Subject: stapling robot on a stand, for our rental fleet

We rent machines to workshops that make crates, pallets and board panels. We need a collaborative robot arm on a floor stand, with a stapling tool, that puts staples into the faces and slanted edges of panels. Benches are 900 mm high. We want 1,500 a year.

The arm must carry 10 kg at its tool face, tool included, at 1,400 mm reach. It should also work as near as 500 mm to the stand's middle and over at least 300° around it. A loaded quarter turn at full reach may take 1.5 s. It must return to a taught point within 0.5 mm.

Units move from customer to customer and get knocked, dusty and splashed, so we ask for IP54 and for the arm's own wiring to be out of harm's way. Two people lift the arm, so it may weigh 45 kg without stand and tool. The whole station may weigh 250 kg. The stand's foot must fit a 600 mm square, and it must not tip before it is anchored. Our fitters should change a faulty joint in half a day with hand tools, from few kinds of spare.

Staff teach it by hand in a guarded cell. The stapler must not be able to fire then, nor after a stop or a loss of its supply. A stop must hold the arm whatever the software does. Users must be able to shift the stapler for another panel.

The tool face is ISO 9409-1-50-4-M6. Our other stands have four M8 threads on a 170 mm circle, with two 8 mm dowels opposite each other, midway between threads. Our controllers give 48 V DC, about 500 W lasting and 25 A for seconds. Sites have air at 6 bar.

We assume a robot builder's usual resources: machining, welding, grinding, assembly and test in house, and outside foundries, forges, moulders, extruders, sheet-metal shops, coaters, board makers and component suppliers.

The designer's answer:

## What 10 kg at 1,400 mm asks of the shoulder

The payload alone asks 10 × 9.81 × 1.4 = 137 N·m of the shoulder, J2. With the arm's own weight I estimate 280 N·m at J2 and 115 N·m at the elbow, J3, both still to be tested. J2 therefore sets the drive size, and every gram beyond it counts.

A quarter turn at 120°/s takes 0.75 s. With 0.3 s to start and 0.3 s to stop, it takes 1.05 s. The ramp is 7 rad/s², for which the payload asks 10 × 1.4² × 7 = 137 N·m of J1.

## Arms that fold past each other

A four-axis palletizing linkage keeps its tool level, so it cannot staple a slanted edge. I take six turning joints: 700 mm from J2 to J3, 586 mm from J3 to J4, and 114 mm on to J6. That makes 1,400 mm.

To work 500 mm from the stand's middle, the elbow bends about 149°. With both arms in one plane, their axes would lie only some 80 mm apart 150 mm from the elbow, while the tubes' radii need about 100 mm. So the upper arm runs 190 mm beside J1 and the forearm 45 mm beside it. That leaves 39 mm of air between the tubes, and the elbow turns ±160°.

## Gears without backlash

A planetary gear with 3 arcminutes of backlash would let the tool move 1.2 mm at 1,400 mm. Strain wave gears avoid that. Three drive sizes cover six joints:

- **J1 and J2:** size 32, 120:1, with a 3.7 N·m motor. 3.7 × 120 × 0.75 = 333 N·m, about 315 after drag. The gear bears 281 as a mean, so 281 N·m is the lasting torque and 459 the peak.
- **J3:** size 25, 100:1, 132 N·m lasting and 200 peak.
- **J4 to J6:** size 20, 100:1, 34 and 57 N·m. A 10 kg load centred 150 mm beyond the tool face lies 280 mm from J4's axis and asks 27.5 N·m; the wrist's own parts add about 4.

The motors turn at 2,400 rpm in the large joints and 3,000 in the others. The spring brakes hold 4.5 × 120 = 540, 200 and 50 N·m at the joints.

One crossed roller bearing carries each output. J1's bears 590 N·m of tilting, above J2's 459 peak. J3's bears 156 N·m; the payload in the swing above puts 10 × 7 × 1.4 × 0.7 = 69 N·m on it, and the forearm adds to that.

A 19-bit encoder ring on each output resolves 2π × 1,400 / 2¹⁹ = 0.017 mm at full reach. A second ring reads the motor.

## A drive that comes out whole

Each drive is a cartridge: output flange, bearing, gear, motor, brake and encoders in one stack round a hollow shaft. Its circuit board goes on top once the housing is in place. It bolts to the neighbouring link by its output flange. The housing slides over it and is screwed to it from the cap end, through an inner ledge. An outside flange would need room for 10 mm screw heads and would grow the Ø150 housing to about Ø174, with pockets that hold dirt.

Fitters need three kinds of cartridge. One wrist housing serves J4, J5 and J6. In the wrist, each bolted face has a pilot and a dowel hole, placed from the pilot in a zone of Ø0.03 mm, so any two pieces go together.

## Castings for the shells, a tube for the forearm

At 1,500 a year the base, housings, upper arm and forearm bend are gravity die cast in A356; all but the base need a sand core. The turret milled from solid would start as a 12 kg block. Die casting under pressure needs steel cores, which cannot leave the room behind the ledge.

The upper arm is a tapered tube with 5 mm walls. Even if J2's whole 459 N·m reached its narrow end, Ø112 outside and Ø102 inside, the stress would be 11 MPa. Hard washers spread the screw heads' force on its flanges: an M6 at 8.5 kN presses with 140 MPa.

The forearm's middle is a turned 6061 tube, Ø88 with a 3 mm wall, bonded and pinned to its ends. A cast tube with 5 mm walls would weigh 0.6 kg more and cost J2 another 6 N·m.

The drive's inner parts are mostly turned, from aluminium or steel. Caps and their rims are moulded in PC-ABS. Gears, bearings, motors, brakes, encoders and seals are bought.

## Wires through the joints

The arm's own wires run through steel tubes with bores of 20, 16 and 12 mm on the joint axes, and are tied with each joint at mid-range. Through J1, J2 and the wrist they lie loose, so each wire twists alone over ±175°. At J3 they run as twisted pairs, and its ±160° is spread along the forearm. Wrist harnesses get their plugs after threading. From J3 on, each board fuses what it passes on.

Air and valve wires for the tool run outside in an 18 mm conduit, with loops at shoulder, elbow and wrist.

## A stand at bench height

From the stapler's tip to J5 is 285 mm, so on a 900 mm bench the wrist works at 1,185 mm. A 1,000 mm stand puts the shoulder at 1,180 mm, where the arm reaches furthest.

The column is 200 mm square tube with a 5 mm wall. When the arm stretches, 280 N·m tilts it so that the tool sinks 0.07 mm. A 100 mm tube with the same wall would give 0.63 mm. Eight ribs join it to the top plate and to a 540 mm foot plate. Two dowels place the arm, one in a hole and one in a slot, so arms and stands can be exchanged.

## A stapler that disarms itself

The stapler hangs on slotted aluminium profiles with sliding nuts, and a joint plate sets its place on them. The stapler's own two screws sit in a long slot of that plate, so it slides 30 mm along its profile; round holes would leave only the 9 mm that plate and stapler can move outwards together. Air pressure in a pilot hose fires it, and only while the work pushes its sliding tip in by 4 mm; a cut hose disarms it. Two valves in series vent when dead. The safety relay feeds the first only in automatic mode with the fence shut.

For the arm, a stop drops an ENABLE wire. Without it no upper motor transistor can turn on and every brake closes, whatever the processors do.

## Order of assembly

Cartridges are built and greased aside. The J1 cartridge goes on the base, the turret over it, then J2 and the shoulder housing. Elbow housing and upper arm are joined from inside the tube, then bolted to the shoulder. Forearm and wrist links follow, each harness being laid while its link is open. Boards and caps come next, then tool and conduit.

## Check against the brief

- **10 kg at 1,400 mm:** not shown: by estimate 280 against 281 N·m, with no lasting margin. J2's load must be worked out from the parts' masses; above 281, J2 needs a larger gear. Starts there draw on the 459 peak, and the controller must limit the mean. A full 10 kg centred further out exceeds the 281. The 5 kg tool alone, even if centred 270 mm further out, asks 280 - 137 + 5 × 9.81 × 1.67 = 225 N·m. To be tested. The tool takes about 5 kg of the 10.
- **500 mm from the middle:** met by the joints, 149° of 160°; the tool's conduit is to be tested there.
- **300° around:** J1 turns 350°; whether the tool's conduit follows that far is to be tested.
- **Quarter turn in 1.5 s:** 1.05 s by calculation; to be tested, with J3's bearing in mind. The arm's own inertia must first be added to the payload's 137 N·m at J1 and 69 at J3.
- **Return within 0.5 mm:** to be tested.
- **Faces, slanted edges and 900 mm bench:** met for faces: 900 + 285 = 1,185 mm puts J5 5 mm above the shoulder. At slanted edges, room for tool and conduit isn't shown and must be worked out for the buyer's panels.
- **IP54:** every seam has a seal or sealant, and a screw cap shuts the socket at the tool face, which the stapler doesn't use; to be tested.
- **Arm's wiring protected:** met inside the arm. Hanging free, the supply cable could snag all the way down the stand, so two clips hold it to the column between two ribs. Its loop behind the base and over the top plate's edge is still exposed, as is the tool's conduit, and both can snag: before release the loop needs a guard and the conduit a closer path.
- **Mass:** met by estimate, about 40 of 45 kg for the arm and 175 + 40 + 5 = 220 of 250 kg in all.
- **Foot:** met, 540 of 600 mm.
- **Tipping:** met at rest, 220 × 9.81 × 0.27 = 583 N·m against 280. It must be anchored for work.
- **Joint change in half a day:** to be tested. The forearm's bonded pieces are one spare.
- **Teaching by hand:** a button at the tool face frees the arm while its drives bear the weight; to be tested. The folding arms' 39 mm gap can trap a hand, so J3's force there must be worked out and limited.
- **Stapler safety and stop:** designed into arm and tool; to be tested. The safety relay is the controller's part, still to be asked of the buyer.
- **Shifting the stapler:** met for 30 mm along its profile and about 9 mm outwards; more needs another joint plate. At 30 mm the hoses' last stretches need 147 and 119 mm, with bends of 20 and 15 mm radius, and have 160 and 125. Whether they rub there is to be tested.
- **Tool face and stand pattern:** met: four M6 on 50 mm; four M8 on 170 mm, two 8 mm dowels midway.
- **Supply:** 48 V × 10.5 A = 504 W, met only if the buyer's controller limits it, which must be asked too. J2 at full lasting torque and speed would give 588 W, so only for seconds. At its 459 peak it would draw 459 × 2.09 / 0.75 / 48 = 27 A, above the 25, so that needs a limit as well.
- **Air:** met, the stapler is made for 6 bar.
- **1,500 a year:** the processes suit it; not costed.

Other weak spots: joint limits exist only in software. The stand's top plate stops the upper arm some 50° short of J2's range at worst, so the controller must keep it clear. If it fails, a hand could be crushed there, so protection at the plate is missed: J2 needs a fixed, cushioned stop each way that leaves a hand's room above the plate. It has to be worked out for 459 + 280 = 739 N·m of drive and weight, and for the arm's swing. With the controller dead, freeing someone needs 48 V and a button under a cap, and the loaded arm then sinks at about 0.15 m/s. So a battery-fed hand control comes with each station. It plugs into the base in the controller's place, and drives one joint at a time slowly off the person while its button is held; it isn't in the model yet, and is to be tested.

The model that follows doesn't have J2's stops, the supply cable's guard or the conduit's closer path yet, and they hold up its release.

design.py (build123d, millimetres) builds the pieces and their assembly, and ends with product, the parts list, where each made piece names the folder of its shop programs. Its other words: bodies: what moves as one, the first standing still; joins: how the copies of a body hold; joints: a tree, each at 0 in the pose drawn; stops: copies that meet at the end of a range; couples: gears, screws, belts and cables; order: each copy with the way it comes from, and how far; show: about six seconds of the product at work; yearly: how many are made in a year; spec: the ratings, loads, sizes and flows of such a product; drives: what moves each axis; tools: tool points with their payload; harnesses: wires and cables with their ends, holds and runs, cut to length; tolerances: datums, sizes and fits that matter, by piece. Part 1 of 4:

FILE: design.py
"""Six-axis collaborative arm, 10 kg and 1400 mm, on a pedestal, with a stapling tool."""

from collections import defaultdict
from dataclasses import dataclass, replace
from functools import cache
from math import atan2, cos, degrees, hypot, radians, sin, tan

from build123d import *


# ---------------------------------------------------------------- axes and pose
UPPER_ARM, FOREARM = 700, 586  # J2 to J3, J3 to J4
WRIST_OFFSET, FLANGE_OFFSET = 159, 106  # J5 beside J1, tool face from J5
SWING, LIFT, DROOP = 4.5, 43.5, 21  # J1 from +x, upper arm above level, forearm below level
TURN_RANGE, ELBOW_RANGE = 175, 160  # each way from the zero marks, which meet when the arm stands upright and stretched

# ---------------------------------------------------------------- fits and standard sizes
SLIP, BOND, LEAD = 0.04, 0.08, 0.5  # play of a pilot, play of a bonded seat, lead-in chamfer
GRIP = 0.01  # a k5 journal in its ball bearing; dowels are ISO 2338 m6 in holes reamed H7
SEAT_GRIP, SEAL_GRIP = 0.02, 0.3  # interference of an outer ring in aluminium, and of a PTFE seal in its bore
SEAM = 0.8  # running gap between two links
EDGE = 0.4  # chamfer on the cut edges that a hand meets
DOWEL_POSITION = 0.03  # zone of a wrist's dowel hole from its pilot; the pilot's play takes up two of them
GROOVE = {1: (1.3, 0.75), 1.5: (2, 1.15)}  # width and depth for an O-ring of each cord: squeezed by a quarter, filled to 80%
ZERO_MARK = (2, 3.5, 0.6)  # the notch on each side of a seam: diameter, length, depth
PITCH = {2: 0.4, 2.5: 0.45, 3: 0.5, 4: 0.7, 5: 0.8, 6: 1, 8: 1.25, 12: 1, 20: 1.5}  # ISO 261; M12 and M20 fine
CLEAR = {2: 2.4, 2.5: 2.9, 3: 3.4, 4: 4.5, 5: 5.5, 6: 6.6, 8: 9}  # ISO 273
CAP_HEAD = {2: (3.8, 1.5), 2.5: (4.5, 2), 3: (5.5, 2.5), 4: (7, 3), 5: (8.5, 4), 6: (10, 5), 8: (13, 6)}  # ISO 4762: head, key
WASHER = {5: ("ISO7089", 5.3, 10, 1), 6: ("ISO7092", 6.4, 11, 1.6), 8: ("ISO7089", 8.4, 16, 1.6)}  # bore, outside, thickness
BUTTON_HEAD = {2.5: (4.7, 1.4, 1.5), 3: (5.7, 1.65, 2), 4: (7.6, 2.2, 2.5), 8: (14, 4.4, 5)}  # ISO 7380: head, height, key

# ---------------------------------------------------------------- the three joint sizes
# In a joint's frame z runs from the output face to the cap, and the side port looks along +x.
JOINT_SIZES = dict(
    name=("Large", "Elbow", "Wrist"),
    shell=(150, 112, 88),
    to_port=(103, 86, 57),  # output face to the port's axis
    to_cap=(84, 64, 58),  # port's axis to the top of the cap
    port=(87, 66, 57),  # joint axis to the port's face
    port_root=(143, 106, 84),  # the port's diameter at the joint axis
    blend=(9, 7, 11),
    cap=(130, 95, 76),
    rim_circle=(141, 105, 82),
    rim_screw=((3, 8), (2.5, 6), (2, 6)),  # screws and dowels: size, length
    rim_edge=(1.2, 0.8, 0.7),
    cap_play=(1.1, 0.9, 0.5),
    # Inside of the housing
    wall=(5.5, 4.5, 3.5),
    bore=(142, 106, 83.5),
    mouth=(132, 98, 76),
    mouth_ring=(11, 9, 6),
    port_ring=(12, 10, 8),
    ledge=(8, 6, 5),
    ledge_circle=(121, 90, 70),
    ledge_screw=((6, 20), (4, 14), (3, 12)),
    count=(12, 12, 8),  # screws in the ledge, and in the output flange
    # Output flange and cable tube
    flange=(10, 6, 5),
    pilot=((110, 3), (84, 2.5), (68, 2)),  # diameter, depth
    pilot_play=(0.12, 0.1, 0.06),
    output_circle=(126, 95, 76),
    output_screw=((6, 20), (4, 14), (3, 12)),
    dowel=((5, 16), (4, 12), (3, 10)),
    gap_seal=((140, 145, 4), (104, 108, 3), (82, 85, 2.5)),  # track, outside, width
    cord=(2, 1.5, 1.5),  # of the O-ring under the cap
    tube=((20, 24), (16, 19), (12, 14)),  # bore, outside
    tube_seal=((26.5, 2), (21.5, 2), (16, 1.5)),  # outside, width
    # Crossed roller bearing
    cross=((26, 138, 22.5), (20, 85, 18.5), (16, 70, 16.5)),  # bore, outside, width
    rollers=(98, 61, 49),  # their pitch circle; the bearings bear tilting moments of 590, 156 and 91 N m
    nose=(80, 60, 48),
    hub_circle=(62, 46, 36),
    hub_screw=((8, 25), (6, 16), (5, 12)),
    # Strain wave gear
    gear=("size 32", "size 25", "size 20 short cup"),
    ratio=(120, 100, 100),
    cup=((82, 42), (62, 34), (50, 14)),  # this and the next pairs: diameter, length
    spline=((110, 14), (85, 10), (70, 6)),
    spigot=(90, 67, 55),
    case=((86, 112), (67, 85), (55, 70)),  # bore at the bearing, outside
    boss=((54, 4), (42, 3), (33, 2.5)),
    clamp_ring=(2, 1.5, 1.5),
    cup_circle=(40, 30, 24),
    cup_screw=((8, 16), (6, 12), (4, 10)),
    stack_circle=(100, 75, 62),
    stack_screw=((5, 45), (4, 50), (3, 30)),
    wave=((14, 3.2), (11, 3.2), (5, 1.7)),  # width, web
    wave_circle=(33, 28, 20.5),
    wave_screw=((3, 10), (3, 10), (2.5, 6)),
    # Motor, brake, encoders and board
    body=(110, 82, 63),
    lugs=((134, 1.5), (103, 1), (80, 11)),  # over the lugs, half the arc between them
    stator=((56, 94, 30, 5), (42, 70, 23, 4), (30, 50, 14, 3)),  # bore, outside, stack, end turns
    shaft=((44, 38, 34.8, 31, 30), (38, 30, 24.8, 23, 22),
           (27, 22, 19.8, 18, 17)),  # collar, rotor seat, brake seat, its flats, encoder seat
    front=(("6808", 40, 52, 7), ("6707", 35, 44, 5), ("6705", 25, 32, 4)),
    rear=(("6707", 35, 44, 5), ("6705", 25, 32, 4), ("6704", 20, 27, 4)),
    steady=(("6705", 25, 32, 4), ("6704", 20, 27, 4), ("6702", 15, 21, 4)),  # carries the cable tube beside its encoder ring
    retainer=((33.9, 40, 0.8), (24.2, 28.5, 0.5), (19.3, 23.2, 0.5)),  # groove, outside, thickness
    wave_washer=((46, 0.4, 5), (39, 0.3, 5), (28, 0.25, 4)),  # bore, thickness, waves: preloads of 80, 45 and 23 N
    lip_seal=((52, 5), (42, 4), (32, 4)),
    plate=(8, 5, 5.5),
    post_circle=(102, 76, 56.5),
    plate_screw=((3, 14), (3, 10), (3, 10)),
    carrier_screw=((3, 40), (3, 30), (3, 30)),
    brake=((84, 16), (64, 12), (50, 11)),
    brake_circle=(74, 56, 44),
    brake_screw=((4, 20), (3, 16), (2.5, 16)),
    rings=((56, 40), (46, 34), (38, 28)),  # encoder rings of motor and output
    shim=(42, 30, 24),  # DIN 988: outside
    board=((124, 22), (94, 18), (74, 15)),  # outside, cable hole
    power_plug=(("XT60", 14, 11), ("XT30", 10, 9), ("XT30", 10, 6)),  # kind, length, bend behind it
    motor_plug=("MR60", "MR30", "MR30"),
    motor_wire=("AWG14", "AWG16", "AWG22"),
    bridge=((-24.5, 26), (-19.5, 15), (-15, 13)),  # middle of the six power transistors
    gap_pad=((12, 36), (8, 36), (6, 24)),
    encoder_row=(-2, -8, -2),  # y of the encoders' socket
    lead_lengths=((75, 60, 45), (55, 50, 40), (50, 50, 34)),  # motor, brake, encoders
    side_tails=((35, 54), (29, 45), (26, 44)),  # from the tie to the power plug and to the bus plug
    centre_tails=((33, 30), (29, 29), (22, 26)),
    # Ratings, with gears that pass 75% of the motor's torque, less the drag of seals and bearings
    motor=((3.7, 17.5), (1.85, 11), (0.5, 3)),  # N m, A; at full speed each winding induces 44 V or less
    trunk_amps=(10.5, 5, 4),  # lasting current that passes on to the next joint
    trunk_fuse=(None, 6.3, 5),  # A, slow; after a Large joint the wire still bears the breaker's current
    holds=(4.5, 2, 0.5),  # N m of the brake
    # The lasting torque is the lesser of what the motor gives (315, 132 and 34 N m) and the gear bears as a mean (281, 140 and 34).
    torque=((281, 459), (132, 200), (34, 57)),  # N m at the joint, lasting and peak
    speed=(120, 180, 180),  # degrees a second
)
UNIT_GRAMS = {
    "cross bearing inner ring": (1095, 360, 215),
    "cross bearing outer ring": (800, 315, 200),
    "flexspline": (120, 65, 30),
    "circular spline": (420, 190, 85),
    "wave generator": (420, 175, 55),
    "stator": (1350, 560, 180),
    "rotor": (290, 105, 30),
    "brake": (500, 220, 120),
    "brake disc": (50, 25, 15),
    "encoder reader": (18, 11, 7),
}
RIM, RIM_COUNT = 4, 4
PRY_LUG, PRY_PLAY = (20, 1.5, 3), 0.3  # width, thickness, reach beyond the cap's flange
CAP_FLANGE, CAP_SKIRT, MOUTH_LEAD, GATE_FLAT = 1.2, 1.1, 0.5, 0.5
HUB_COUNT, STACK_COUNT = 8, 12  # screws in the flexspline and in the circular spline
NOSE, SPIGOT, WAVE_PILOT, RUNNING = 1, 1.5, 0.8, 0.5  # pilot depths, and the gap to what turns
CASE_CORD, HUB_CORD, HUB_SEAL_LAND = 1, 1.5, 2  # the O-rings that shut the gear's grease in
SEAL_EDGE, SEAL_LEAD, TUBE_LIP = 0.15, (0.5, 1), 0.4  # edge beside an O-ring, lead-in under a seal, interference of a lip
CASE_FLANGE, CROSS_SCREW, CROSS_LIP, SCREW_NOTCH = 8, (5, 16), 3, 11  # the Large bearing's own flange
SHOULDER, WAVE_WASHER, WAVE_WASHER_FITTED = 0.8, 1.2, 1  # the washer is drawn flat, without its waves
PCB, SPACER, GAP_PAD, TIE_SHEET, LUG = 1.6, 3, 2.5, 1, 0.8
RING_HUB, RING_HEIGHT, AIR_GAP, READ_HEAD = 3, 5, 0.5, 0.7  # of the encoders
SHIM = 0.5  # under the motor's ring; chosen for each drive from 0 to 1 in steps of 0.1, to give the air gap
DECK, CARRIER_PILOT, CARRIER_WINDOW = 3, 1, (29, 2, 4.5)  # half a window's angle, depth past the bore, corner radius
BRAKE_LEAD, MOTOR_LEAD, READER_LEAD, TIE_ANGLE = 60, 180, 191, 30  # degrees round the joint
WINDOW_ANGLE, BOARD_ANGLE, CARRIER_ANGLE, READER_ANGLE = 49, 90, 110, 130  # the first of three windows or screws
TUBE_BOSS, LEAD_NOTCH = 5, (10, 7)  # wall and height; wide and deep
TIE_FOOT, TIE_HEIGHT, TIE_WIDTH = (2.8, 5), 15, 7  # the tie bracket, with its foot behind and before the screw
TIE_WAIST, TIE_SLOT = (4, 3.5, 11), (3.2, 1.6, 5)  # width, length, height; length, width, spacing
# The seats are turned so that the output screws pass between the lugs
BASE_SEAT_TURN, TURRET_PORT_TURN, BEND_TURN, WRIST_PORT_TURN = 4.5, 1.5, 15, 11.25


class JointSize:
    """One column of JOINT_SIZES, and the heights that follow from stacking its parts."""

    def __init__(self, column):
        vars(self).update({key: sizes[column] for key, sizes in JOINT_SIZES.items()})
        self.end_z = self.to_port + self.to_cap - RIM
        self.cross_z = self.flange - NOSE
        self.gear_z = self.cross_z + self.cross[2]
        self.motor_z = self.gear_z + self.cup[1]
        self.spline_z = self.motor_z - self.spline[1]
        self.shaft_z = self.motor_z - RUNNING - WAVE_PILOT
        self.seal_z = self.motor_z + SPIGOT + 0.2
        self.front_z = self.seal_z + self.lip_seal[1] + SHOULDER + WAVE_WASHER_FITTED
        self.floor_z = self.front_z + self.front[3]
        self.stack_z = self.floor_z + RUNNING + self.stator[3]
        self.rear_z = self.stack_z + self.stator[2] + self.stator[3] + RUNNING
        self.plate_z = self.rear_z + SPIGOT
        self.brake_z = self.rear_z + self.plate
        self.locating_z = self.brake_z - self.rear[3]
        self.post_z = self.brake_z - CARRIER_PILOT
        self.flats_z = self.brake_z + 1.5
        self.shim_z = self.brake_z + self.brake[1] + RUNNING
        self.ring_z = self.shim_z + SHIM
        self.reader_z = self.ring_z + RING_HEIGHT + AIR_GAP + READ_HEAD
        self.deck_z = self.reader_z + PCB + DECK
        self.steady_z = self.deck_z - SHOULDER - self.steady[3]
        self.board_z = self.deck_z + SPACER
        self.tube_z = -self.pilot[1] - TUBE_BOSS
        self.shaft_bore = self.tube[1] + 1
        self.hub_seal = self.cross[0] + 2 * HUB_SEAL_LAND
        self.flanged = self.cross[1] > self.case[1]  # a bearing larger than the gear has its own circle of screws
        self.carrier_bore = self.brake[0] + 0.8
        self.slim = self.body - 0.6  # what passes through the housing's ledge


LARGE, ELBOW, WRIST = SIZES = [JointSize(column) for column in range(3)]

# ---------------------------------------------------------------- base
BASE_D, BASE_HEIGHT, BASE_FOOT, BASE_NECK = 190, 77, 14, 66
BASE_FLARE = (182, 17)  # diameter and height at which the cone begins
BASE_CIRCLE, BASE_TURN, BASE_MARK_ANGLE = 170, 45, 160
BASE_SLOT = 10  # length of the second dowel's slot, which points at the first
RECESS_R, RECESS_ANGLE = 10, 57  # the pointed recess over each bolt
BASE_HOLLOW, BASE_ROOF = (168, 137, 24), 12  # across at the floor and at the roof, radius of a lobe
ROOF_SCREWS, BASE_TIE_ANGLE, EARTH_ANGLE = 61, 60, -30  # cable clip and earth screw
SOCKET_FACE, SOCKET_Z, SOCKET_PAD, SOCKET_THREAD, COUPLING = 92, 32, 34, 12, 23
PLUG_REACH = (32, 42)  # from the socket's face to the cable's axis, and on to the plug's end
CLIP = (4.8, 8, 1, 8, 3)  # bore, from the screw to the eye, wall, width, screw

# ---------------------------------------------------------------- upper arm and forearm
OVERRUN, LEDGE_STOCK, DRAFT = 15, 1.5, 2  # skins run on past their faces; stock on a cast ledge; degrees
ARM_LENGTH = UPPER_ARM - LARGE.port - ELBOW.port
ARM_ROOT, ARM_TOP, ARM_CONE = 123, 117, 25
ARM_WALL, ARM_SPIGOT, ARM_FLANGE = 5, 3, (147, 8)
ARM_PILOTS, ARM_CIRCLES = (120, 72), (136, 84)  # at the shoulder and at the elbow
ARM_SEATS, SEAT_STOCK = (124, 95), 1.5  # how far the washers' seats are turned into the flanges' backs, and their stock
PAD_AT, PAD_FACE, PAD_LENGTH, PAD_WIDTH, PAD_PITCH = (128, 412), 62.5, 80, 18, 15
COLLAR_D, COLLAR_BAND, COLLAR_HEIGHT = 153, 16, 29
COLLAR_BEAD = (145, 2)  # bore and height
COLLAR_PARKED = 480  # up the arm, out of the driver's way, while the root screws go in
SHOULDER_OFFSET = LARGE.port + LARGE.to_port
FOREARM_OFFSET = WRIST_OFFSET - WRIST.port - WRIST.to_port
BEND_DROP, BEND_REACH = SHOULDER_OFFSET - ELBOW.to_port - FOREARM_OFFSET, 92
TUBE_LENGTH = FOREARM - BEND_REACH - WRIST.port
BEND_WALL = (4.5, 6)  # at the elbow and at the tube
TUBE_BORE, TUBE_SEAT, BEND_LAP, RING_LAP, TUBE_PIN = 82, 84, 30, 18, (4, 6)  # the bonded and pinned spigots

# ---------------------------------------------------------------- tool end
TOOL_END = FLANGE_OFFSET - WRIST.to_port
HUB_HEIGHT, LIGHT_HEIGHT = 8, 8
GASKET, GASKET_FITTED = 1, 0.8  # on each face of the light ring
TOOL_D, TOOL_STEP, TOOL_CIRCLE = 84, 7, 69
TOOL_PORT_Z, TOOL_PORT_FACE, TOOL_PORT_THREAD = -28, 40.5, 10  # socket and button
ISO_RIM, ISO_RECESS, ISO_DEPTH, ISO_CIRCLE = 63, 31.5, 6, 50  # ISO 9409-1-50-4-M6
HUB_BORE, HUB_POSTS, WINDOW = 46, (61, 78), 12
TOOL_HOLLOW = (57, -35)  # diameter and floor
TOOL_BOARD, TOOL_BOARD_CIRCLE, TOOL_BOARD_BAR, TOOL_SPACER = (59, 14), 52, (-11, -11), 4

# ---------------------------------------------------------------- pedestal
PEDESTAL_HEIGHT = 1000
FOOT_PLATE, ANCHORS = (540, 20), (460, 18)  # side and thickness; spacing and size of the floor anchors
TOP_PLATE = (350, 15)
TOP_CORNER, FOOT_CORNER, ANCHOR_HOLE = 3, 10, ANCHORS[1] + 2
COLUMN = (200, 5, 10)  # side, wall, corner radius
RIB, RIB_AT, RIB_REACH = 12, 82, (172, 252)  # reach from the middle at the top and at the foot
COLUMN_LENGTH = PEDESTAL_HEIGHT - TOP_PLATE[1] - FOOT_PLATE[1]
SUPPLY_CLIP, SUPPLY_CLIP_AT = (13, 15, 1, 12, 5), [(25, 580), (25, 230)]  # sizes as for the base's clip; y and height on the column

# ---------------------------------------------------------------- stapling tool and conduit
ADAPTER, ADAPTER_BOLTS = (100, 10), 38
BEAM_DOWEL, BEAM_DOWEL_X, BEAM_WASHER = (5, 16), 16.5, (38, 18, 4)
DOWEL_SLOT, DOWEL_SLOT_ANGLE = 7, degrees(atan2(BEAM_DOWEL_X, ADAPTER_BOLTS))  # its length points at the other dowel
PROFILE, SLOT, SLOT_LIP, SLOT_ROOM, SLOT_DEPTH, PROFILE_CORE = 45, 10, 6, 20, 14, 10  # 45 series, slot 10
BEAM_BACK, BEAM_LENGTH, BOOM_LENGTH, END_CAP = 85, 220, 210, 4
BOOM_X, BOOM_Y = END_CAP - PROFILE / 2, BEAM_BACK - BEAM_LENGTH - PROFILE / 2
JOINT_PLATE, JOINT_PLATE_LEG = 5, 100
STAPLER_SHIFT = 30  # how far the stapler can slide out along the boom from where it is drawn
STAPLER_BODY, STAPLER_CAP, STAPLER_NOSE = (56, 56, 112), 22, 82
STAPLER_TOP, STAPLER_INLET, STAPLER_PILOT = 25, (-20, 7, 56), (-7, -9, 40)
CAP_PLUG, FOOT_PLUG = (28, 38, 8, 0.5), (-28, 16, 13, 5)  # x, z, diameter, height
VALVE, VALVE_Y = (26, 86, 42), -91
CONTACT_FOOT, CONTACT_X, CONTACT_TRAVEL = (14, 14, 25), 32, 4  # the nose's tip slides, to trip the stapler
# Each hose has two clips on the far side of the boom: sizes as for the base's clip; x, z and turn of each
HOSE_CLIPS = {"Hose clip": ((6, 10, 1, 12, 5), [(90, -1.5 * PROFILE, -90), (125, -PROFILE / 2, 0)]),
              "Pilot clip": ((4, 9, 1, 12, 5), [(115, -1.5 * PROFILE, 90), (150, -PROFILE / 2, 0)])}
BRACKET, BRACKET_Y, GLAND_HOLE = (36, 40, 64, 3), -10, 25.5  # width, foot, height, sheet
CONDUIT, HOLDER_RISE, CONDUIT_DROP = 18, 17, 26
CLAMP_AT, CLAMP_TURN, SADDLE = (134, 294), 22, 56  # the pipe clamps on the forearm
LINER, BAND = (3, 24), (2, 14)  # thickness, width

UP = (Align.CENTER, Align.CENTER, Align.MIN)
DOWN = (Align.CENTER, Align.CENTER, Align.MAX)


# ================================================================ sections and holes
def polar(radius, angle):
    return radius * cos(radians(angle)), radius * sin(radians(angle))


def circle(diameter, count, first=None):
    """Places evenly spaced on a circle, half a step from +x unless the first angle is given."""
    return [polar(diameter / 2, (180 / count if first is None else first) + k * 360 / count) for k in range(count)]


def half_section(*corners):
    """Points (radius, z) of a turned piece from corners (diameter, z) or (diameter, z, chamfer)."""
    points = []
    for k, (d, z, *edge) in enumerate(corners):
        if not edge:
            points.append((d / 2, z))
            continue
        for other in (corners[k - 1], corners[(k + 1) % len(corners)]):
            share = edge[0] / hypot((other[0] - d) / 2, other[1] - z)
            points.append((d / 2 + share * (other[0] - d) / 2, z + share * (other[1] - z)))
    return points


def turn(points, mode=Mode.ADD, about=Plane.XY):
    """Revolves a half section about a plane's z axis, in the part that is being built."""
    with BuildSketch(Plane(about.origin, -about.x_dir, about.y_dir)) as half:
        Polygon(*points, align=None)
    revolve(half.sketch, Axis(about.origin, about.z_dir), mode=mode)


def ring(bore, outside, low, high):
    return half_section((bore, low), (outside, low), (outside, high), (bore, high))


def above(z):
    return Plane.XY.offset(z)


def below(z):
    return Plane((0, 0, z), (1, 0, 0), (0, 0, -1))


def break_edge(face, diameter):
    """Chamfers the rim of a round face, in the part that is being built."""
    turn(half_section((diameter - 2 * EDGE, 0), (diameter + 2 * EDGE, 0), (diameter + 2 * EDGE, -2 * EDGE)), Mode.SUBTRACT, face)


@dataclass
class Holes:
    """Like holes that go into a face. A tapped hole has its thread's diameter and depth."""

    name: str
    face: Plane
    at: list
    d: float
    depth: float
    kind: str = "plain"  # or tapped, reamed, flat
    through: bool = True
    head: tuple = None  # counterbore: diameter, depth

    @property
    def drilled(self):
        """Diameter and depth of the drilled hole."""
        if self.kind == "tapped":
            return round((self.d - PITCH[self.d]) * 20) / 20, self.depth + 3 * PITCH[self.d] * (not self.through)
        if self.kind == "reamed":
            return self.d - 0.2, self.depth + (not self.through)
        return self.d, self.depth

    def seats(self, lift=0):
        """Where the heads of the screws bear."""
        return [Location(self.face) * Pos(x, y, lift - (self.head[1] if self.head else 0)) for x, y in self.at]

    def threads(self):
        return [{"male": False, "d": self.d, "pitch": PITCH[self.d], "from": list(seat.position),
                 "to": list((seat * Pos(0, 0, -self.depth)).position)} for seat in self.seats()]


def drill(*patterns):
    """Cuts patterns of holes in the part that is being built."""
    for holes in patterns:
        with Locations(*[Location(holes.face) * Pos(x, y) for x, y in holes.at]):
            Cylinder(holes.d / 2, holes.depth, align=DOWN, mode=Mode.SUBTRACT)
            if holes.drilled[1] > holes.depth:
                Cylinder(holes.drilled[0] / 2, holes.drilled[1], align=DOWN, mode=Mode.SUBTRACT)
            if holes.head:
                Cylinder(holes.head[0] / 2, holes.head[1], align=DOWN, mode=Mode.SUBTRACT)


def turned_piece(points, *patterns, grooves=()):
    """A piece that is a revolved section with grooves and holes."""
    with BuildPart() as piece:
        turn(points)
        for groove in grooves:
            turn(groove, Mode.SUBTRACT)
        drill(*patterns)
    return piece.part


def seat_holes(j, face, depth):
    """Threads and dowel hole of the face that a joint's output flange is bolted to."""
    return [
        Holes("output screws", face, circle(j.output_circle, j.count), j.output_screw[0], depth, "tapped"),
        Holes("dowel", face, [(j.output_circle / 2, 0)], j.dowel[0], j.dowel[1] / 2 + 0.5, "reamed", False),
    ]


# ================================================================ housings and lids
def port_face(j):
    return Plane((j.port, 0, j.to_port), (0, 0, 1), (1, 0, 0))


def port_seat(j):
    return Plane(Location(port_face(j)) * Rot(0, 0, WRIST_PORT_TURN if j is WRIST else TURRET_PORT_TURN))


def rim_places(j):
    return circle(j.rim_circle, RIM_COUNT)


def housing_holes(j):
    return [
        Holes("ledge screws", above(j.floor_z + j.ledge), circle(j.ledge_circle, j.count), CLEAR[j.ledge_screw[0]], j.ledge),
        Holes("rim screws", above(j.end_z), rim_places(j), j.rim_screw[0], j.rim_screw[1] - 1, "tapped", False),
    ]


def zero_mark(face, diameter, angles=(0,)):
    """At mid-range a 2 mm pin lies in the notches on both sides of a seam. The drive then stores its encoders' readings as zero,
    so their rings may be fitted at any angle."""
    across, length, depth = ZERO_MARK
    return Holes("zero mark", face, [polar((diameter + across) / 2 - depth, angle) for angle in angles], across, length, "flat", False)


def housing_marks(name):
    j, (seam, port) = HOUSINGS[name][0], MARK_ANGLES[name]
    return zero_mark(below(SEAM), j.shell, seam), zero_mark(port_face(j), j.shell, port)


# Notches at the output seam, in degrees from the port, and at the port's seam, from the cap.
# Of the wrist housing's two, J4 and J5 can reach only the first, and J6 only the second.
MARK_ANGLES = {"Turret housing": ([180], [0]), "Shoulder housing": ([0], [-90]), "Elbow housing": ([180], [0]),
               "Wrist housing": ([0, 180], [0])}
# Each housing: joint size, bore of its port, holes in the port's face
HOUSINGS = {
    "Turret housing": (LARGE, LARGE.pilot[0], seat_holes(LARGE, port_seat(LARGE), LARGE.port_ring)),
    "Shoulder housing": (LARGE, ARM_PILOTS[0], [
        Holes("arm screws", port_face(LARGE), circle(ARM_CIRCLES[0], 12), 6, 13.5, "tapped", False),
        Holes("dowel", port_face(LARGE), [(0, ARM_CIRCLES[0] / 2)], 4, 6, "reamed", False)]),
    "Elbow housing": (ELBOW, ARM_PILOTS[1], [
        Holes("arm screws", port_face(ELBOW), circle(ARM_CIRCLES[1], 12), 5, ELBOW.port_ring, "tapped"),
        Holes("dowel", port_face(ELBOW), [(ARM_CIRCLES[1] / 2, 0)], 4, ELBOW.port_ring, "reamed")]),
    "Wrist housing": (WRIST, WRIST.pilot[0], seat_holes(WRIST, port_seat(WRIST), WRIST.port_ring)),
}


@cache
def housing_skin(j):
    """Barrel and side port with their blend, each running on past its face."""
    flare = (j.shell - j.port_root) / j.port
    with BuildPart() as skin:
        turn(ring(0, j.shell, -OVERRUN, j.end_z + OVERRUN))
        turn(half_section((0, -j.port), (j.port_root, -j.port), (j.shell + flare * OVERRUN, OVERRUN), (0, OVERRUN)),
             about=port_face(j))
        fillet(skin.edges().filter_by(GeomType.BSPLINE), j.blend)
    return skin.part


@cache
def housing_room(j, port_bore):
    """The cored hollow of barrel and port, crossed by the ledge that carries the drive."""
    inside, neck = j.shell - 2 * j.wall, j.port_root - 2 * j.wall
    haunch = (neck - port_bore) * (port_bore > j.pilot[0])  # backs the blind threads of a narrow port ring
    with BuildPart() as room:
        turn(half_section((0, -OVERRUN), (inside, -OVERRUN), (inside, j.end_z - j.mouth_ring, 2), (0, j.end_z - j.mouth_ring)))
        turn(half_section((0, -j.port), (neck, -j.port), (neck, -j.port_ring - haunch), (port_bore - 3, -j.port_ring),
                          (0, -j.port_ring)), about=port_face(j))
        low, high = j.floor_z - LEDGE_STOCK, j.floor_z + j.ledge + LEDGE_STOCK
        turn(half_section((j.body - 3, low), (inside - 2, low), (inside + 1, low - 1.5), (inside + 1, high + 2), (inside - 3, high),
                          (j.body - 3, high)), Mode.SUBTRACT)
    return room.part


def cap_rebate(j):
    """Bore and depth of the cap seal's seat in the mouth, and the cap's skirt, which squeezes the seal by 20%."""
    bore = j.mouth + 1
    return bore, 1.3 * j.cord, bore - 1.6 * j.cord


def housing_bore(j):
    """What is bored along the joint's axis: the gap seal's seat, ledge and mouth."""
    top, (rebate, depth, _), (_, seat, width) = j.floor_z + j.ledge, cap_rebate(j), j.gap_seal
    return half_section((0, SEAM), (seat + 0.6, SEAM), (seat, SEAM + LEAD), (seat, SEAM + width), (j.bore, SEAM + width),
                        (j.bore, j.floor_z),
                        (j.body, j.floor_z, LEAD), (j.body, top), (j.mouth, top),
                        (j.mouth, j.end_z - depth), (rebate, j.end_z - depth), (rebate, j.end_z - MOUTH_LEAD),
                        (rebate + 0.4 * j.cord, j.end_z), (0, j.end_z))


def pilot_bore(bore, depth):
    return half_section((0, 0), (bore + 2 * LEAD, 0), (bore, -LEAD), (bore, -depth), (0, -depth))


def housing(name):
    j, bore, port_holes = HOUSINGS[name]
    with BuildPart() as piece:
        add(housing_skin(j))
        for face in (below(SEAM), above(j.end_z), port_face(j)):
            split(bisect_by=face, keep=Keep.BOTTOM)
        add(housing_room(j, bore), mode=Mode.SUBTRACT)
        turn(housing_bore(j), Mode.SUBTRACT)
        turn(pilot_bore(bore, j.port_ring + 4), Mode.SUBTRACT, port_face(j))
        for face in (below(SEAM), port_face(j)):
            break_edge(face, j.shell)
        drill(*housing_holes(j), *port_holes, *housing_marks(name))
    return piece.part


def make_turret_housing():
    return housing("Turret housing")


def make_shoulder_housing():
    return housing("Shoulder housing")


def make_elbow_housing():
    return housing("Elbow housing")


def make_wrist_housing():
    return housing("Wrist housing")


def cap_seat(j):
    return j.rim_circle - j.rim_screw[0] - 1.5


def cap_section(j):
    """A flat cover. Its skirt carries the seal, inside the circle of screws."""
    _, depth, skirt = cap_rebate(j)
    flange, face = cap_seat(j) - j.cap_play, j.cap - j.cap_play
    return half_section((0, CAP_FLANGE), (j.cap - 4.4, CAP_FLANGE), (skirt - 2 * CAP_SKIRT, -depth - 0.3),
                        (skirt, -depth - 0.3, 0.3), (skirt, 0), (flange, 0), (flange, CAP_FLANGE), (face, CAP_FLANGE),
                        (face - 0.1, RIM, 0.4), (0, RIM))


def pry_bar(j, play=0):
    """The outline of the cap's two lugs, from tip to tip."""
    width, _, reach = PRY_LUG
    with BuildSketch(mode=Mode.PRIVATE) as bar:
        Circle((cap_seat(j) - j.cap_play) / 2 + reach + play)
        Rectangle(width + 2 * play, j.shell, mode=Mode.INTERSECT)
    return bar.sketch


def cap(j):
    """Two lugs stand clear of the housing, hidden by the rim: a screwdriver under them lifts the cap off its greased seal.
    A flat on the flange keeps the gate's vestige off the rim."""
    with BuildPart() as piece:
        turn(cap_section(j))
        split(bisect_by=Plane.YZ.offset((cap_seat(j) - j.cap_play) / 2 - GATE_FLAT), keep=Keep.BOTTOM)
        extrude(above(CAP_FLANGE) * pry_bar(j), PRY_LUG[1], taper=DRAFT)
    return piece.part


def pry_pockets(j):
    with BuildPart() as room:
        extrude(pry_bar(j, PRY_PLAY), CAP_FLANGE + PRY_LUG[1] + 0.1, taper=DRAFT)
    return room.part


def rim_section(j):
    """The retaining ring that holds the cap in the housing."""
    return half_section((cap_seat(j), 0), (j.shell, 0), (j.shell - 0.1, RIM, j.rim_edge), (j.cap, RIM, 0.3), (j.cap, CAP_FLANGE),
                        (cap_seat(j), CAP_FLANGE))


def rim_holes(j):
    size = j.rim_screw[0]
    return Holes("rim screws", above(RIM), rim_places(j), size + 0.3, RIM, head=(2 * size + 0.2, 1.8))


def rim(j):
    holes = rim_holes(j)
    (head, sunk), draft = holes.head, 0.05
    with BuildPart() as piece:
        turn(rim_section(j))
        add(pry_pockets(j), mode=Mode.SUBTRACT)
        with Locations(*holes.seats()):
            Cone(head / 2, head / 2 + draft, sunk, align=UP, mode=Mode.SUBTRACT)
            Cone(holes.d / 2, holes.d / 2 + draft, RIM - sunk, align=DOWN, mode=Mode.SUBTRACT)
    return piece.part


# ================================================================ the drive cartridge, made pieces
def face_groove(bore, cord, z, way):
    """An O-ring's groove in the face at z; it goes up if way is 1, down if -1."""
    width, depth = GROOVE[cord]
    return ring(bore, bore + 2 * width, *sorted((z, z + way * depth)))


def output_flange_grooves(j):
    """One O-ring seals round the cable tube, one against the bearing's inner ring."""
    width, depth = GROOVE[HUB_CORD]
    return ring(j.tube[1], j.tube[1] + 2 * depth, 0, width), face_groove(j.hub_seal, HUB_CORD, j.cross_z, -1)


def output_flange_section(j):
    """Its rim is the gap seal's track, and its boss holds the cable tube."""
    (pilot, depth), track, boss = j.pilot, j.gap_seal[0], j.tube[1] + 2 * TUBE_BOSS
    return half_section((j.tube[1], j.tube_z, LEAD), (boss, j.tube_z, LEAD), (boss, -depth), (pilot - j.pilot_play, -depth, LEAD),
                        (pilot - j.pilot_play, 0), (track, 0, 0.3), (track, j.flange, LEAD), (j.nose, j.flange, 0.3),
                        (j.nose, j.cross_z), (j.tube[1], j.cross_z, LEAD))


def radial_threads(size, bore, outside, z, first):
    """Two threads at right angles, for set screws that bear on what lies in the bore."""
    return [Holes("set screw", Plane((*polar(outside / 2, angle), z), (0, 0, 1), (*polar(1, angle), 0)), [(0, 0)], size,
                  (outside - bore) / 2 + 0.2, "tapped") for angle in (first, first + 90)]


def boss_threads(j):
    return radial_threads(3, j.tube[1], j.tube[1] + 2 * TUBE_BOSS, j.tube_z + TUBE_BOSS / 2, 180 / HUB_COUNT)


def output_flange_holes(j):
    return [
        Holes("output screws", above(j.flange), circle(j.output_circle, j.count), CLEAR[j.output_screw[0]], j.flange),
        Holes("hub screws", above(j.cross_z), circle(j.hub_circle, HUB_COUNT, 0), CLEAR[j.hub_screw[0]], j.cross_z + j.pilot[1]),
        Holes("dowel", above(j.flange), [(j.output_circle / 2, 0)], j.dowel[0], j.flange, "reamed"),
    ]


def output_flange(j):
    return turned_piece(output_flange_section(j), *output_flange_holes(j), *boss_threads(j), grooves=output_flange_grooves(j))


def cable_tube_section(j, stock=0):
    """Turns with the output and shields the wires from the motor shaft. Its collar parts the encoder ring from the bearing.
    It is hardened to 50 HRC with stock on it; the tube seal's track is then plunge ground, free of lead, to Ra 0.3."""
    bore, track, journal = j.tube[0], j.tube[1] - SLIP + stock, j.steady[1] - GRIP + stock
    collar, ring_top, (less, length) = j.steady[1] + 1.6, j.ring_z + RING_HEIGHT, SEAL_LEAD
    return half_section((bore, j.tube_z, LEAD), (track - stock - less, j.tube_z), (track, j.tube_z + length * (1 + stock / less)),
                        (track, ring_top), (collar, ring_top), (collar, j.steady_z), (journal, j.steady_z),
                        (journal, j.deck_z, 0.3 + stock / 2), (bore, j.deck_z, 0.8))


def stack_holes(j, z, depth):
    return Holes("stack screws", above(z), circle(j.stack_circle, STACK_COUNT, 0), CLEAR[j.stack_screw[0]], depth)


def gear_case_section(j):
    """An O-ring bears on each end face, between the bore and the screws."""
    (bore, outside), back = j.case, j.gear_z + CASE_FLANGE
    return half_section((bore, j.gear_z, SEAL_EDGE), (j.cross[1], j.gear_z, LEAD),
                        *[(j.cross[1], back, LEAD), (outside, back, 1)] * j.flanged, (outside, j.spline_z, LEAD),
                        (j.spigot, j.spline_z, SEAL_EDGE), *[(j.spigot, back + 2), (bore, back)] * j.flanged)


def cross_screw_places(j):
    return circle(j.output_circle, j.count)


def gear_case_holes(j):
    stack, size = stack_holes(j, j.spline_z, j.spline_z - j.gear_z), j.stack_screw[0]
    if not j.flanged:
        return [stack]
    return [replace(stack, face=below(j.gear_z), head=(CAP_HEAD[size][0] + 0.5, size + 0.5)),
            Holes("bearing screws", below(j.gear_z), cross_screw_places(j), CROSS_SCREW[0], CASE_FLANGE, "tapped")]


def screw_notches(j):
    """Cuts the way of the output screws through a flange of the part that is being built."""
    with BuildSketch() as notches:
        with PolarLocations(j.cross[1] / 2, j.count):
            SlotCenterToCenter(j.cross[1] - j.output_circle, SCREW_NOTCH)
    extrude(notches.sketch, j.spline_z, mode=Mode.SUBTRACT)


def gear_case(j):
    with BuildPart() as piece:
        turn(gear_case_section(j))
        if j.flanged:
            screw_notches(j)
        drill(*gear_case_holes(j))
    return piece.part


def cup_holes(j, z, depth):
    return Holes("cup screws", above(z), circle(j.cup_circle, HUB_COUNT), j.cup_screw[0] + 0.3, depth)


def clamp_ring_section(j):
    return ring(j.cross[0], j.boss[0] - 1, 0, j.clamp_ring)


def clamp_ring(j):
    """It stays within the flexspline's boss, and its edges are rounded, so that it never bears on the diaphragm."""
    with BuildPart() as piece:
        turn(clamp_ring_section(j))
        fillet(piece.edges().filter_by(GeomType.CIRCLE).group_by(SortBy.RADIUS)[-1], 0.3)
        drill(cup_holes(j, j.clamp_ring, j.clamp_ring))
    return piece.part


def motor_housing_section(j):
    seat, (seal, seal_width), stator = j.front[2], j.lip_seal, j.stator[1]
    pilot_end, washer_z, eye = j.floor_z + j.ledge, j.front_z - WAVE_WASHER_FITTED, j.wave_washer[0]
    return half_section(
        (j.spigot, j.motor_z, SEAL_EDGE), (j.lugs[0], j.motor_z, LEAD), (j.lugs[0], j.floor_z, LEAD), (j.body - j.pilot_play, j.floor_z),
        (j.body - j.pilot_play, pilot_end), (j.slim, pilot_end + 1),
        (j.slim, j.plate_z, LEAD), (stator, j.plate_z, LEAD), (stator, j.stack_z), (stator - 2, j.stack_z),
        (stator - 2, j.floor_z), (seat, j.floor_z, 0.3), (seat, washer_z),
        (eye, washer_z), (eye, j.seal_z + seal_width), (seal, j.seal_z + seal_width),
        (seal, j.seal_z, LEAD), (j.spigot, j.seal_z))


def post_places(j):
    """Three screws of the rear plate, and three that hold the carrier as well."""
    return circle(j.post_circle, 3, TIE_ANGLE) + circle(j.post_circle, 3, CARRIER_ANGLE)


def motor_housing_holes(j):
    return [
        Holes("ledge screws", above(j.floor_z), circle(j.ledge_circle, j.count), j.ledge_screw[0], j.floor_z - j.motor_z, "tapped"),
        Holes("plate and carrier screws", above(j.plate_z), post_places(j), 3, 10, "tapped", False),
        Holes("stack screws", below(j.motor_z), circle(j.stack_circle, STACK_COUNT, 0), j.stack_screw[0],
              2 * j.stack_screw[0] - (j is ELBOW) * 0.5, "tapped", False),
    ]


def motor_housing(j):
    """A cup for stator, front bearing and lip seal; the output screws pass between the lugs of its flange."""
    over, arc = j.lugs
    with BuildPart() as piece:
        turn(motor_housing_section(j))
        with BuildSketch(above(j.motor_z)):
            with PolarLocations(0, j.count):
                SlotArc(Edge.make_three_point_arc(*[polar(over / 2, angle) for angle in (-arc, 0, arc)]), over - j.case[1])
        extrude(amount=j.floor_z - j.motor_z, mode=Mode.SUBTRACT)
        with Locations((*polar(j.post_circle / 2, MOTOR_LEAD), j.plate_z)):
            Box(j.body - j.stator[1], *LEAD_NOTCH, align=DOWN, mode=Mode.SUBTRACT)
        drill(*motor_housing_holes(j))
    return piece.part


def motor_shaft_section(j, stock=0, grooved=True):
    """The hollow shaft; stock is left on the two journals until they are ground."""
    collar, rotor, brake, _, encoder = j.shaft
    front, rear, (recess, depth) = j.front[1] + GRIP + stock, j.rear[1] + GRIP + stock, j.tube_seal
    (groove, _, thick), end = j.retainer, j.ring_z + RING_HUB - 0.2
    groove_end = j.brake_z + thick + SLIP
    return half_section(
        (recess, j.shaft_z), (front, j.shaft_z, 0.3 + stock / 2), (front, j.floor_z), (collar, j.floor_z), (collar, j.stack_z),
        (rotor - SLIP, j.stack_z), (rotor - SLIP, j.rear_z - 2), (j.rear[1] + 1.6, j.rear_z - RUNNING),
        (j.rear[1] + 1.6, j.locating_z), (rear, j.locating_z), (rear, j.brake_z),
        *[(groove, j.brake_z), (groove, groove_end)] * grooved, (brake, groove_end),
        (brake, j.shim_z, 0.3), (encoder - SLIP, j.shim_z), (encoder - SLIP, end, 0.3),
        (j.shaft_bore, end), (j.shaft_bore, j.shaft_z + depth), (recess, j.shaft_z + depth))


def motor_shaft_holes(j):
    return [Holes("wave generator screws", below(j.shaft_z), circle(j.wave_circle, 4), j.wave_screw[0],
                  j.wave_screw[1] - j.wave[1] + 1.2, "tapped", False)]


def motor_shaft(j):
    with BuildPart() as piece:
        turn(motor_shaft_section(j))
        with Locations((0, 0, j.flats_z)):  # two flats drive the brake disc
            with PolarLocations(j.shaft[3] / 2, 2):
                Box(5, j.shaft[2], j.brake[1] + 2, align=(Align.MIN, Align.CENTER, Align.MIN), mode=Mode.SUBTRACT)
        drill(*motor_shaft_holes(j))
    return piece.part


def rear_plate_section(j):
    """The rear bearing locates the shaft both ways, against the wave generator's thrust of up to 290 N: its outer ring
    lies between this plate's lip and the brake, its inner ring between the shaft's shoulder and a retaining ring."""
    seat, pilot, spigot = j.rear[2], j.stator[1] - SLIP, j.carrier_bore - SLIP
    return half_section((seat - 3, j.rear_z), (pilot, j.rear_z, 0.3), (pilot, j.plate_z), (j.slim, j.plate_z),
                        (j.slim, j.post_z, 0.3), (spigot, j.post_z), (spigot, j.brake_z, 0.3), (seat, j.brake_z, 0.3),
                        (seat, j.locating_z), (seat - 3, j.locating_z))


def rear_plate_holes(j):
    return [
        Holes("plate and carrier screws", above(j.post_z), post_places(j), CLEAR[3], j.post_z - j.plate_z),
        Holes("brake screws", above(j.brake_z), circle(j.brake_circle, 3, 0), j.brake_screw[0], j.plate, "tapped"),
    ]


def lead_notch_root(j):
    return j.carrier_bore / 2 + 0.2


def rear_plate(j):
    """The motor's leads rise through its open notch, so they lie within the drive's body while the ledge passes."""
    with BuildPart() as piece:
        turn(rear_plate_section(j))
        with BuildSketch(above(j.rear_z)):
            with PolarLocations(j.body, 1, MOTOR_LEAD):
                SlotOverall(2 * (j.body - lead_notch_root(j)), LEAD_NOTCH[0])
        extrude(amount=j.plate, mode=Mode.SUBTRACT)
        drill(*rear_plate_holes(j))
    return piece.part


def carrier_section(j):
    seat, lip, roof = j.steady[2] - SEAT_GRIP, j.deck_z - SHOULDER, j.deck_z - DECK
    return half_section((j.carrier_bore, j.post_z, 0.3), (j.slim, j.post_z, 0.3), (j.slim, j.deck_z, 0.3), (seat - 3, j.deck_z),
                        (seat - 3, lip), (seat, lip), (seat, roof, 0.3), (j.carrier_bore, roof))


def reader_holes(j):
    return Holes("reader screws", below(j.reader_z), circle(j.brake[0] - 5, 3, -READER_ANGLE), CLEAR[2], PCB)


def carrier_holes(j):
    deck = above(j.deck_z)
    return [
        Holes("carrier screws", deck, post_places(j)[3:], CLEAR[3], j.deck_z - j.post_z, head=(8, 3.2)),  # heads below the deck
        Holes("board screws", deck, circle(j.post_circle, 3, BOARD_ANGLE), 3, 7, "tapped", False),
        Holes("reader screws", below(j.deck_z - DECK), reader_holes(j).at, 2, DECK, "tapped"),
    ]


def carrier(j):
    """A deck on three legs, piloted on the rear plate. It centres the cable tube's bearing and the encoder reader, and leads
    the drive board's heat into the motor housing. The leads of motor, brake and reader rise between its legs."""
    half, depth, corner = CARRIER_WINDOW
    with BuildPart() as piece:
        turn(carrier_section(j))
        with BuildSketch(mode=Mode.PRIVATE) as window:
            Polygon((0, 0), polar(j.body, -half), polar(j.body, half), align=None)
            Circle(j.carrier_bore / 2 - depth, mode=Mode.SUBTRACT)
            fillet(window.vertices().group_by(Axis.X)[0], corner)
        with BuildSketch(above(j.post_z)):
            with PolarLocations(0, 3, WINDOW_ANGLE):
                add(window.sketch)
        extrude(amount=j.deck_z - j.post_z, mode=Mode.SUBTRACT)
        drill(*carrier_holes(j))
    return piece.part


def angle_bracket(back, reach, height, width, sheet):
    """A foot from -back to reach along x and a leg that rises at its end, bent at a radius of one thickness."""
    with BuildSketch(Plane.XZ) as side:
        Polygon((-back, 0), (reach, 0), (reach, height), (reach - sheet, height), (reach - sheet, sheet), (-back, sheet),
                align=None)
        fillet(side.vertices().sort_by_distance((reach, 0, 0))[0], 2 * sheet)
        fillet(side.vertices().sort_by_distance((reach - sheet, sheet, 0))[0], sheet)
    extrude(side.sketch, width / 2, both=True)


def make_tie_bracket():
    """The harness is tied round the waist of its leg."""
    waist, high, at = TIE_WAIST
    with BuildPart() as piece:
        angle_bracket(*TIE_FOOT, TIE_HEIGHT, TIE_WIDTH, TIE_SHEET)
        with Locations(*[(TIE_FOOT[1], side * (waist + TIE_WIDTH) / 2, at) for side in (1, -1)]):
            Box(4 * TIE_SHEET, TIE_WIDTH, high, mode=Mode.SUBTRACT)
        Hole(CLEAR[3] / 2)
    return piece.part


def tie_place(j):
    """The middle of the harness where it is tied to the bracket."""
    return (*polar(j.post_circle / 2 + TIE_FOOT[1] + j.tube[0] / 8 + 0.5, TIE_ANGLE), j.post_z + TIE_WAIST[2])


def board_places(j):
    """On the drive board: the mouths of the lying sockets, the middles of the upright ones, and the tie bar."""
    (x, y, _), (_, plug, bend), r = tie_place(j), j.power_plug, j.board[0] / 2
    mouth, row, bar, swing = round(x - bend - plug + 1), round(y - 2), round(r / 3), bend + 2
    return {"side power": (mouth, row), "motor": (-mouth, row), "side bus": (mouth + plug - 4, row - plug - 4),
            "encoder": (4 - mouth - plug, j.encoder_row), "brake": (round(r * 0.3), round(r * 0.8) - 1),
            "bar": (bar, -bar), "centre power": (round(bar - 0.7 * swing - plug), round(-bar - 1.7 * swing)),
            "centre bus": (bar + swing - 1, -bar - swing - 4)}


def tie_slots(place, heading):
    """Two slots in a board for a cable tie."""
    with BuildSketch(mode=Mode.PRIVATE) as slots:
        with Locations(Pos(*place) * Rot(0, 0, heading)):
            with GridLocations(0, TIE_SLOT[2], 1, 2):
                SlotOverall(*TIE_SLOT[:2])
    return slots.sketch

def drive_board(j):
    (outside, bore), places = j.board, board_places(j)
    mouth, row = places["side power"]
    with BuildPart() as piece:
        with BuildSketch():
            Circle(outside / 2)
            Circle(bore / 2, mode=Mode.SUBTRACT)
            with Locations(*[(side * (mouth + j.power_plug[1] + 21), row) for side in (1, -1)]):  # notches for the wires from below
                RectangleRounded(40, 2 * row + 14, 3, mode=Mode.SUBTRACT)
            with Locations(polar(outside / 2, BRAKE_LEAD - 5)):
                Circle(3.5, mode=Mode.SUBTRACT)
            with Locations(*carrier_holes(j)[1].at):
                Circle(1.6, mode=Mode.SUBTRACT)
        extrude(amount=PCB)
        extrude(tie_slots(places["bar"], -45), PCB, mode=Mode.SUBTRACT)
    return piece.part


def make_large_cap():
    return cap(LARGE)


def make_elbow_cap():
    return cap(ELBOW)


def make_wrist_cap():
    return cap(WRIST)


def make_large_rim():
    return rim(LARGE)


def make_elbow_rim():
    return rim(ELBOW)


def make_wrist_rim():
    return rim(WRIST)


def make_large_output_flange():
    return output_flange(LARGE)


def make_elbow_output_flange():
    return output_flange(ELBOW)


def make_wrist_output_flange():
    return output_flange(WRIST)


def make_large_cable_tube():
    return turned_piece(cable_tube_section(LARGE))


def make_elbow_cable_tube():
    return turned_piece(cable_tube_section(ELBOW))


def make_wrist_cable_tube():
    return turned_piece(cable_tube_section(WRIST))


def make_large_gear_case():
    return gear_case(LARGE)


def make_elbow_gear_case():
    return gear_case(ELBOW)


def make_wrist_gear_case():
    return gear_case(WRIST)


def make_large_clamp_ring():
    return clamp_ring(LARGE)


def make_elbow_clamp_ring():
    return clamp_ring(ELBOW)


def make_wrist_clamp_ring():
    return clamp_ring(WRIST)


def make_large_motor_housing():
    return motor_housing(LARGE)


def make_elbow_motor_housing():
    return motor_housing(ELBOW)


def make_wrist_motor_housing():
    return motor_housing(WRIST)


def make_large_motor_shaft():
    return motor_shaft(LARGE)


def make_elbow_motor_shaft():
    return motor_shaft(ELBOW)


def make_wrist_motor_shaft():
    return motor_shaft(WRIST)


def make_large_rear_plate():
    return rear_plate(LARGE)


def make_elbow_rear_plate():
    return rear_plate(ELBOW)


def make_wrist_rear_plate():
    return rear_plate(WRIST)


def make_large_carrier():
    return carrier(LARGE)


def make_elbow_carrier():
    return carrier(ELBOW)


def make_wrist_carrier():
    return carrier(WRIST)


def make_large_drive_board():
    return drive_board(LARGE)


def make_elbow_drive_board():
    return drive_board(ELBOW)


def make_wrist_drive_board():
    return drive_board(WRIST)


# ================================================================ the drive cartridge, bought parts
def raceway(j, gap):
    middle, race = (j.flange + j.gear_z) / 2, j.rollers + 3 + gap
    lip, eye = j.gear_z - CROSS_LIP + 5 * gap, j.case[0] - 3 + gap
    return [(race, j.flange + RUNNING), (race, middle - 3), (race - 6, middle), (race, middle + 3),
            *[(race, lip), (eye, lip)] * j.flanged]


def cross_inner_holes(j):
    return [
        Holes("hub screws", below(j.cross_z), circle(j.hub_circle, HUB_COUNT, 0), j.hub_screw[0],
              j.hub_screw[1] - j.cross_z - j.pilot[1] + 2, "tapped"),
        Holes("cup screws", above(j.gear_z - NOSE), circle(j.cup_circle, HUB_COUNT), j.cup_screw[0], j.cup_screw[0] + 3, "tapped"),
    ]


def cross_inner(j):
    bore, boss = j.cross[0], j.boss[0]
    return turned_piece(half_section((bore, j.cross_z), (j.nose - SLIP, j.cross_z, 0.5), (j.nose - SLIP, j.flange + RUNNING),
            *raceway(j, -0.1), (j.case[0] - 3.1, j.gear_z),
                                     (boss, j.gear_z), (boss, j.gear_z - NOSE), (bore, j.gear_z - NOSE)), *cross_inner_holes(j))


def cross_outer_holes(j):
    """A flanged ring is screwed to the gear case, clear of the output screws' heads; a plain one shares the gear's screws."""
    if j.flanged:
        (size, length), front, places = CROSS_SCREW, j.flange + j.output_screw[0] + RUNNING, cross_screw_places(j)
        tip = j.gear_z + CASE_FLANGE - 0.5
    else:
        (size, length), front, places = j.stack_screw, j.flange + RUNNING, circle(j.stack_circle, STACK_COUNT, 0)
        tip = j.motor_z + round(1.6 * size)
    return Holes("bearing screws", below(front), places, CLEAR[size], j.gear_z - front,
                 head=(CAP_HEAD[size][0] + 0.5, tip - length - front))


def cross_outer(j):
    holes, top, spigot, front = cross_outer_holes(j), j.gear_z + SPIGOT, j.case[0] - SLIP, j.flange + RUNNING
    face, neck = j.gear_z - holes.depth, j.output_circle - SCREW_NOTCH - 1
    with BuildPart() as piece:
        turn(half_section(*raceway(j, 0), (j.case[0] - 3, top), (spigot, top, 0.3), (spigot, j.gear_z), (j.cross[1], j.gear_z),
                          (j.cross[1], face, LEAD), *[(neck, face), (neck, front, LEAD)] * j.flanged))
        turn(face_groove(spigot, CASE_CORD, j.gear_z, -1), Mode.SUBTRACT)
        if j.flanged:
            screw_notches(j)
        drill(holes)
    return piece.part


def flexspline(j):
    cup, boss, seat, lip = j.cup[0], j.boss[0] - SLIP, j.gear_z + j.boss[1], j.motor_z - RUNNING
    return turned_piece(half_section((j.cross[0], j.gear_z - NOSE), (boss, j.gear_z - NOSE, 0.3), (boss, seat - 0.6),
            (cup, seat - 0.6, 0.5), (cup, lip), (cup - 1.4, lip), (cup - 1.4, seat), (j.cross[0], seat)),
                        cup_holes(j, seat, j.boss[1] + NOSE))


def circular_spline(j):
    """It has a groove for an O-ring at the root of each spigot."""
    teeth, spigot, (outside, width) = j.cup[0] + 0.2, j.spigot - SLIP, j.spline
    return turned_piece(half_section((teeth, j.spline_z - SPIGOT), (spigot, j.spline_z - SPIGOT, 0.3), (spigot, j.spline_z),
            (outside, j.spline_z), (outside, j.motor_z), (spigot, j.motor_z),
                                     (spigot, j.motor_z + SPIGOT, 0.3), (teeth, j.motor_z + SPIGOT)),
                                     stack_holes(j, j.motor_z, width),
                        grooves=[face_groove(spigot, CASE_CORD, j.spline_z, 1), face_groove(spigot, CASE_CORD, j.motor_z, -1)])


def wave_holes(j):
    return Holes("wave generator screws", below(j.shaft_z - j.wave[1]), circle(j.wave_circle, 4), CLEAR[j.wave_screw[0]], j.wave[1])


def wave_generator(j):
    """The oval cam in its thin ball bearing, drawn round at its long diameter"""
    back, web, outside = j.motor_z - RUNNING, j.shaft_z - j.wave[1], j.cup[0] - 1.6
    front, hollow = back - j.wave[0], j.wave_circle + 8
    return turned_piece(half_section((j.shaft_bore, web), (hollow, web), (hollow, front), (outside, front, LEAD), (outside, back),
            (j.front[1] + SLIP, back), (j.front[1] + SLIP, j.shaft_z), (j.shaft_bore, j.shaft_z)), wave_holes(j))


def stator(j):
    bore, outside, stack, turns = j.stator
    return turned_piece(half_section((bore + 2, -turns, 1), (outside - 3, -turns, 1), (outside - 3, 0), (outside - BOND, 0),
            (outside - BOND, stack), (outside - 3, stack),
                                     (outside - 3, stack + turns, 1), (bore + 2, stack + turns, 1), (bore + 2, stack),
                                     (bore, stack), (bore, 0), (bore + 2, 0)))


def rotor(j):
    """A steel ring with twenty magnets."""
    with BuildPart() as piece:
        turn(half_section((j.shaft[1], 0, LEAD), (j.stator[0] - 1, 0), (j.stator[0] - 1, j.stator[2]), (j.shaft[1], j.stator[2])))
        with PolarLocations(j.stator[0] / 2, 20, 9):
            Box(4, 0.8, j.stator[2], align=UP, mode=Mode.SUBTRACT)
    return piece.part


def bearing_ring(bearing, outer):
    """Balls and seals are drawn with the outer ring; the seals lie below its faces."""
    _, bore, outside, width = bearing
    parting, land, sunk = bore + 0.32 * (outside - bore), bore + 0.68 * (outside - bore), 0.25 * outer
    edge, race = (outside, parting + 0.1) if outer else (bore, parting)
    side = [(edge, 0, 0.3), *[(land, 0), (land, sunk)] * outer, (race, sunk), (race, width / 2 - 1)]
    return turned_piece(half_section(*side, (race - 1.2, width / 2), *[(d, width - z, *rest) for d, z, *rest in side[::-1]]))


def lip_seal(j):
    (outside, width), lip = j.lip_seal, j.front[1] - 0.3
    return turned_piece(half_section((outside + 0.2, 0), (outside + 0.2, width, 0.5), (lip + 1.5, width), (lip, 1.2),
            (lip + 1, 0.4), (lip + 2.6, 0.4), (lip + 3, width - 1.2), (outside - 2, width - 1.2), (outside - 2, 0)))


def ptfe_seal(track, outside, width, lip=0.2):
    """A light lip on a track. One shuts the gap between two links; one, in the motor shaft, keeps grease from the encoders."""
    return turned_piece(half_section((outside + SEAL_GRIP, 0), (outside + SEAL_GRIP, width), (track + 0.4, width), (track - lip, 0.2),
            (track + 0.4, 0), (track + 0.8, width / 2), (outside - 0.5, width / 2), (outside - 0.5, 0)))


def o_ring(bore, cord):
    with BuildPart() as piece:
        Torus((bore + cord) / 2, cord / 2)
    return piece.part


def brake_holes(j):
    (size, length), height = j.brake_screw, j.brake[1]
    sunk = height + j.plate - 0.5 - length
    return Holes("brake screws", above(height), circle(j.brake_circle, 3, 0), CLEAR[size], height,
                 head=(CAP_HEAD[size][0] + 0.5, sunk) if sunk else None)


def brake_body(j):
    """Friction plate, armature, springs and coil, round the room for the disc."""
    (outside, height), bore, room = j.brake, j.retainer[1] + 1, j.brake_circle - 6
    return turned_piece(half_section((bore, 0), (outside, 0), (outside, height, LEAD), (bore, height), (bore, 4.4), (room, 4.4),
            (room, 1.6), (bore, 1.6)), brake_holes(j))


def brake_disc(j):
    """It floats on the shaft's flats, and slides off them with the brake."""
    with BuildPart() as piece:
        with BuildSketch(above(1.8)):
            Circle(j.brake_circle / 2 - 4)
        extrude(amount=2.4)
        with BuildSketch(above(1.8)):
            Circle((j.shaft[2] + BOND) / 2)
            Rectangle(j.shaft[3] + BOND, j.brake[0], mode=Mode.INTERSECT)
        extrude(amount=2.4, mode=Mode.SUBTRACT)
    return piece.part


def motor_ring_threads(j):
    return radial_threads(2, j.shaft[4], j.rings[0], RING_HUB / 2, 45)


def motor_ring(j):
    outside, inner = j.rings
    return turned_piece(half_section((j.shaft[4], 0, 0.3), (outside, 0), (outside, RING_HEIGHT), (inner + 1, RING_HEIGHT),
                                     (inner + 1, RING_HUB), (j.shaft[4], RING_HUB)), *motor_ring_threads(j))


def output_ring(j):
    return turned_piece(ring(j.tube[1], j.rings[1], RING_HUB + RUNNING, RING_HEIGHT))
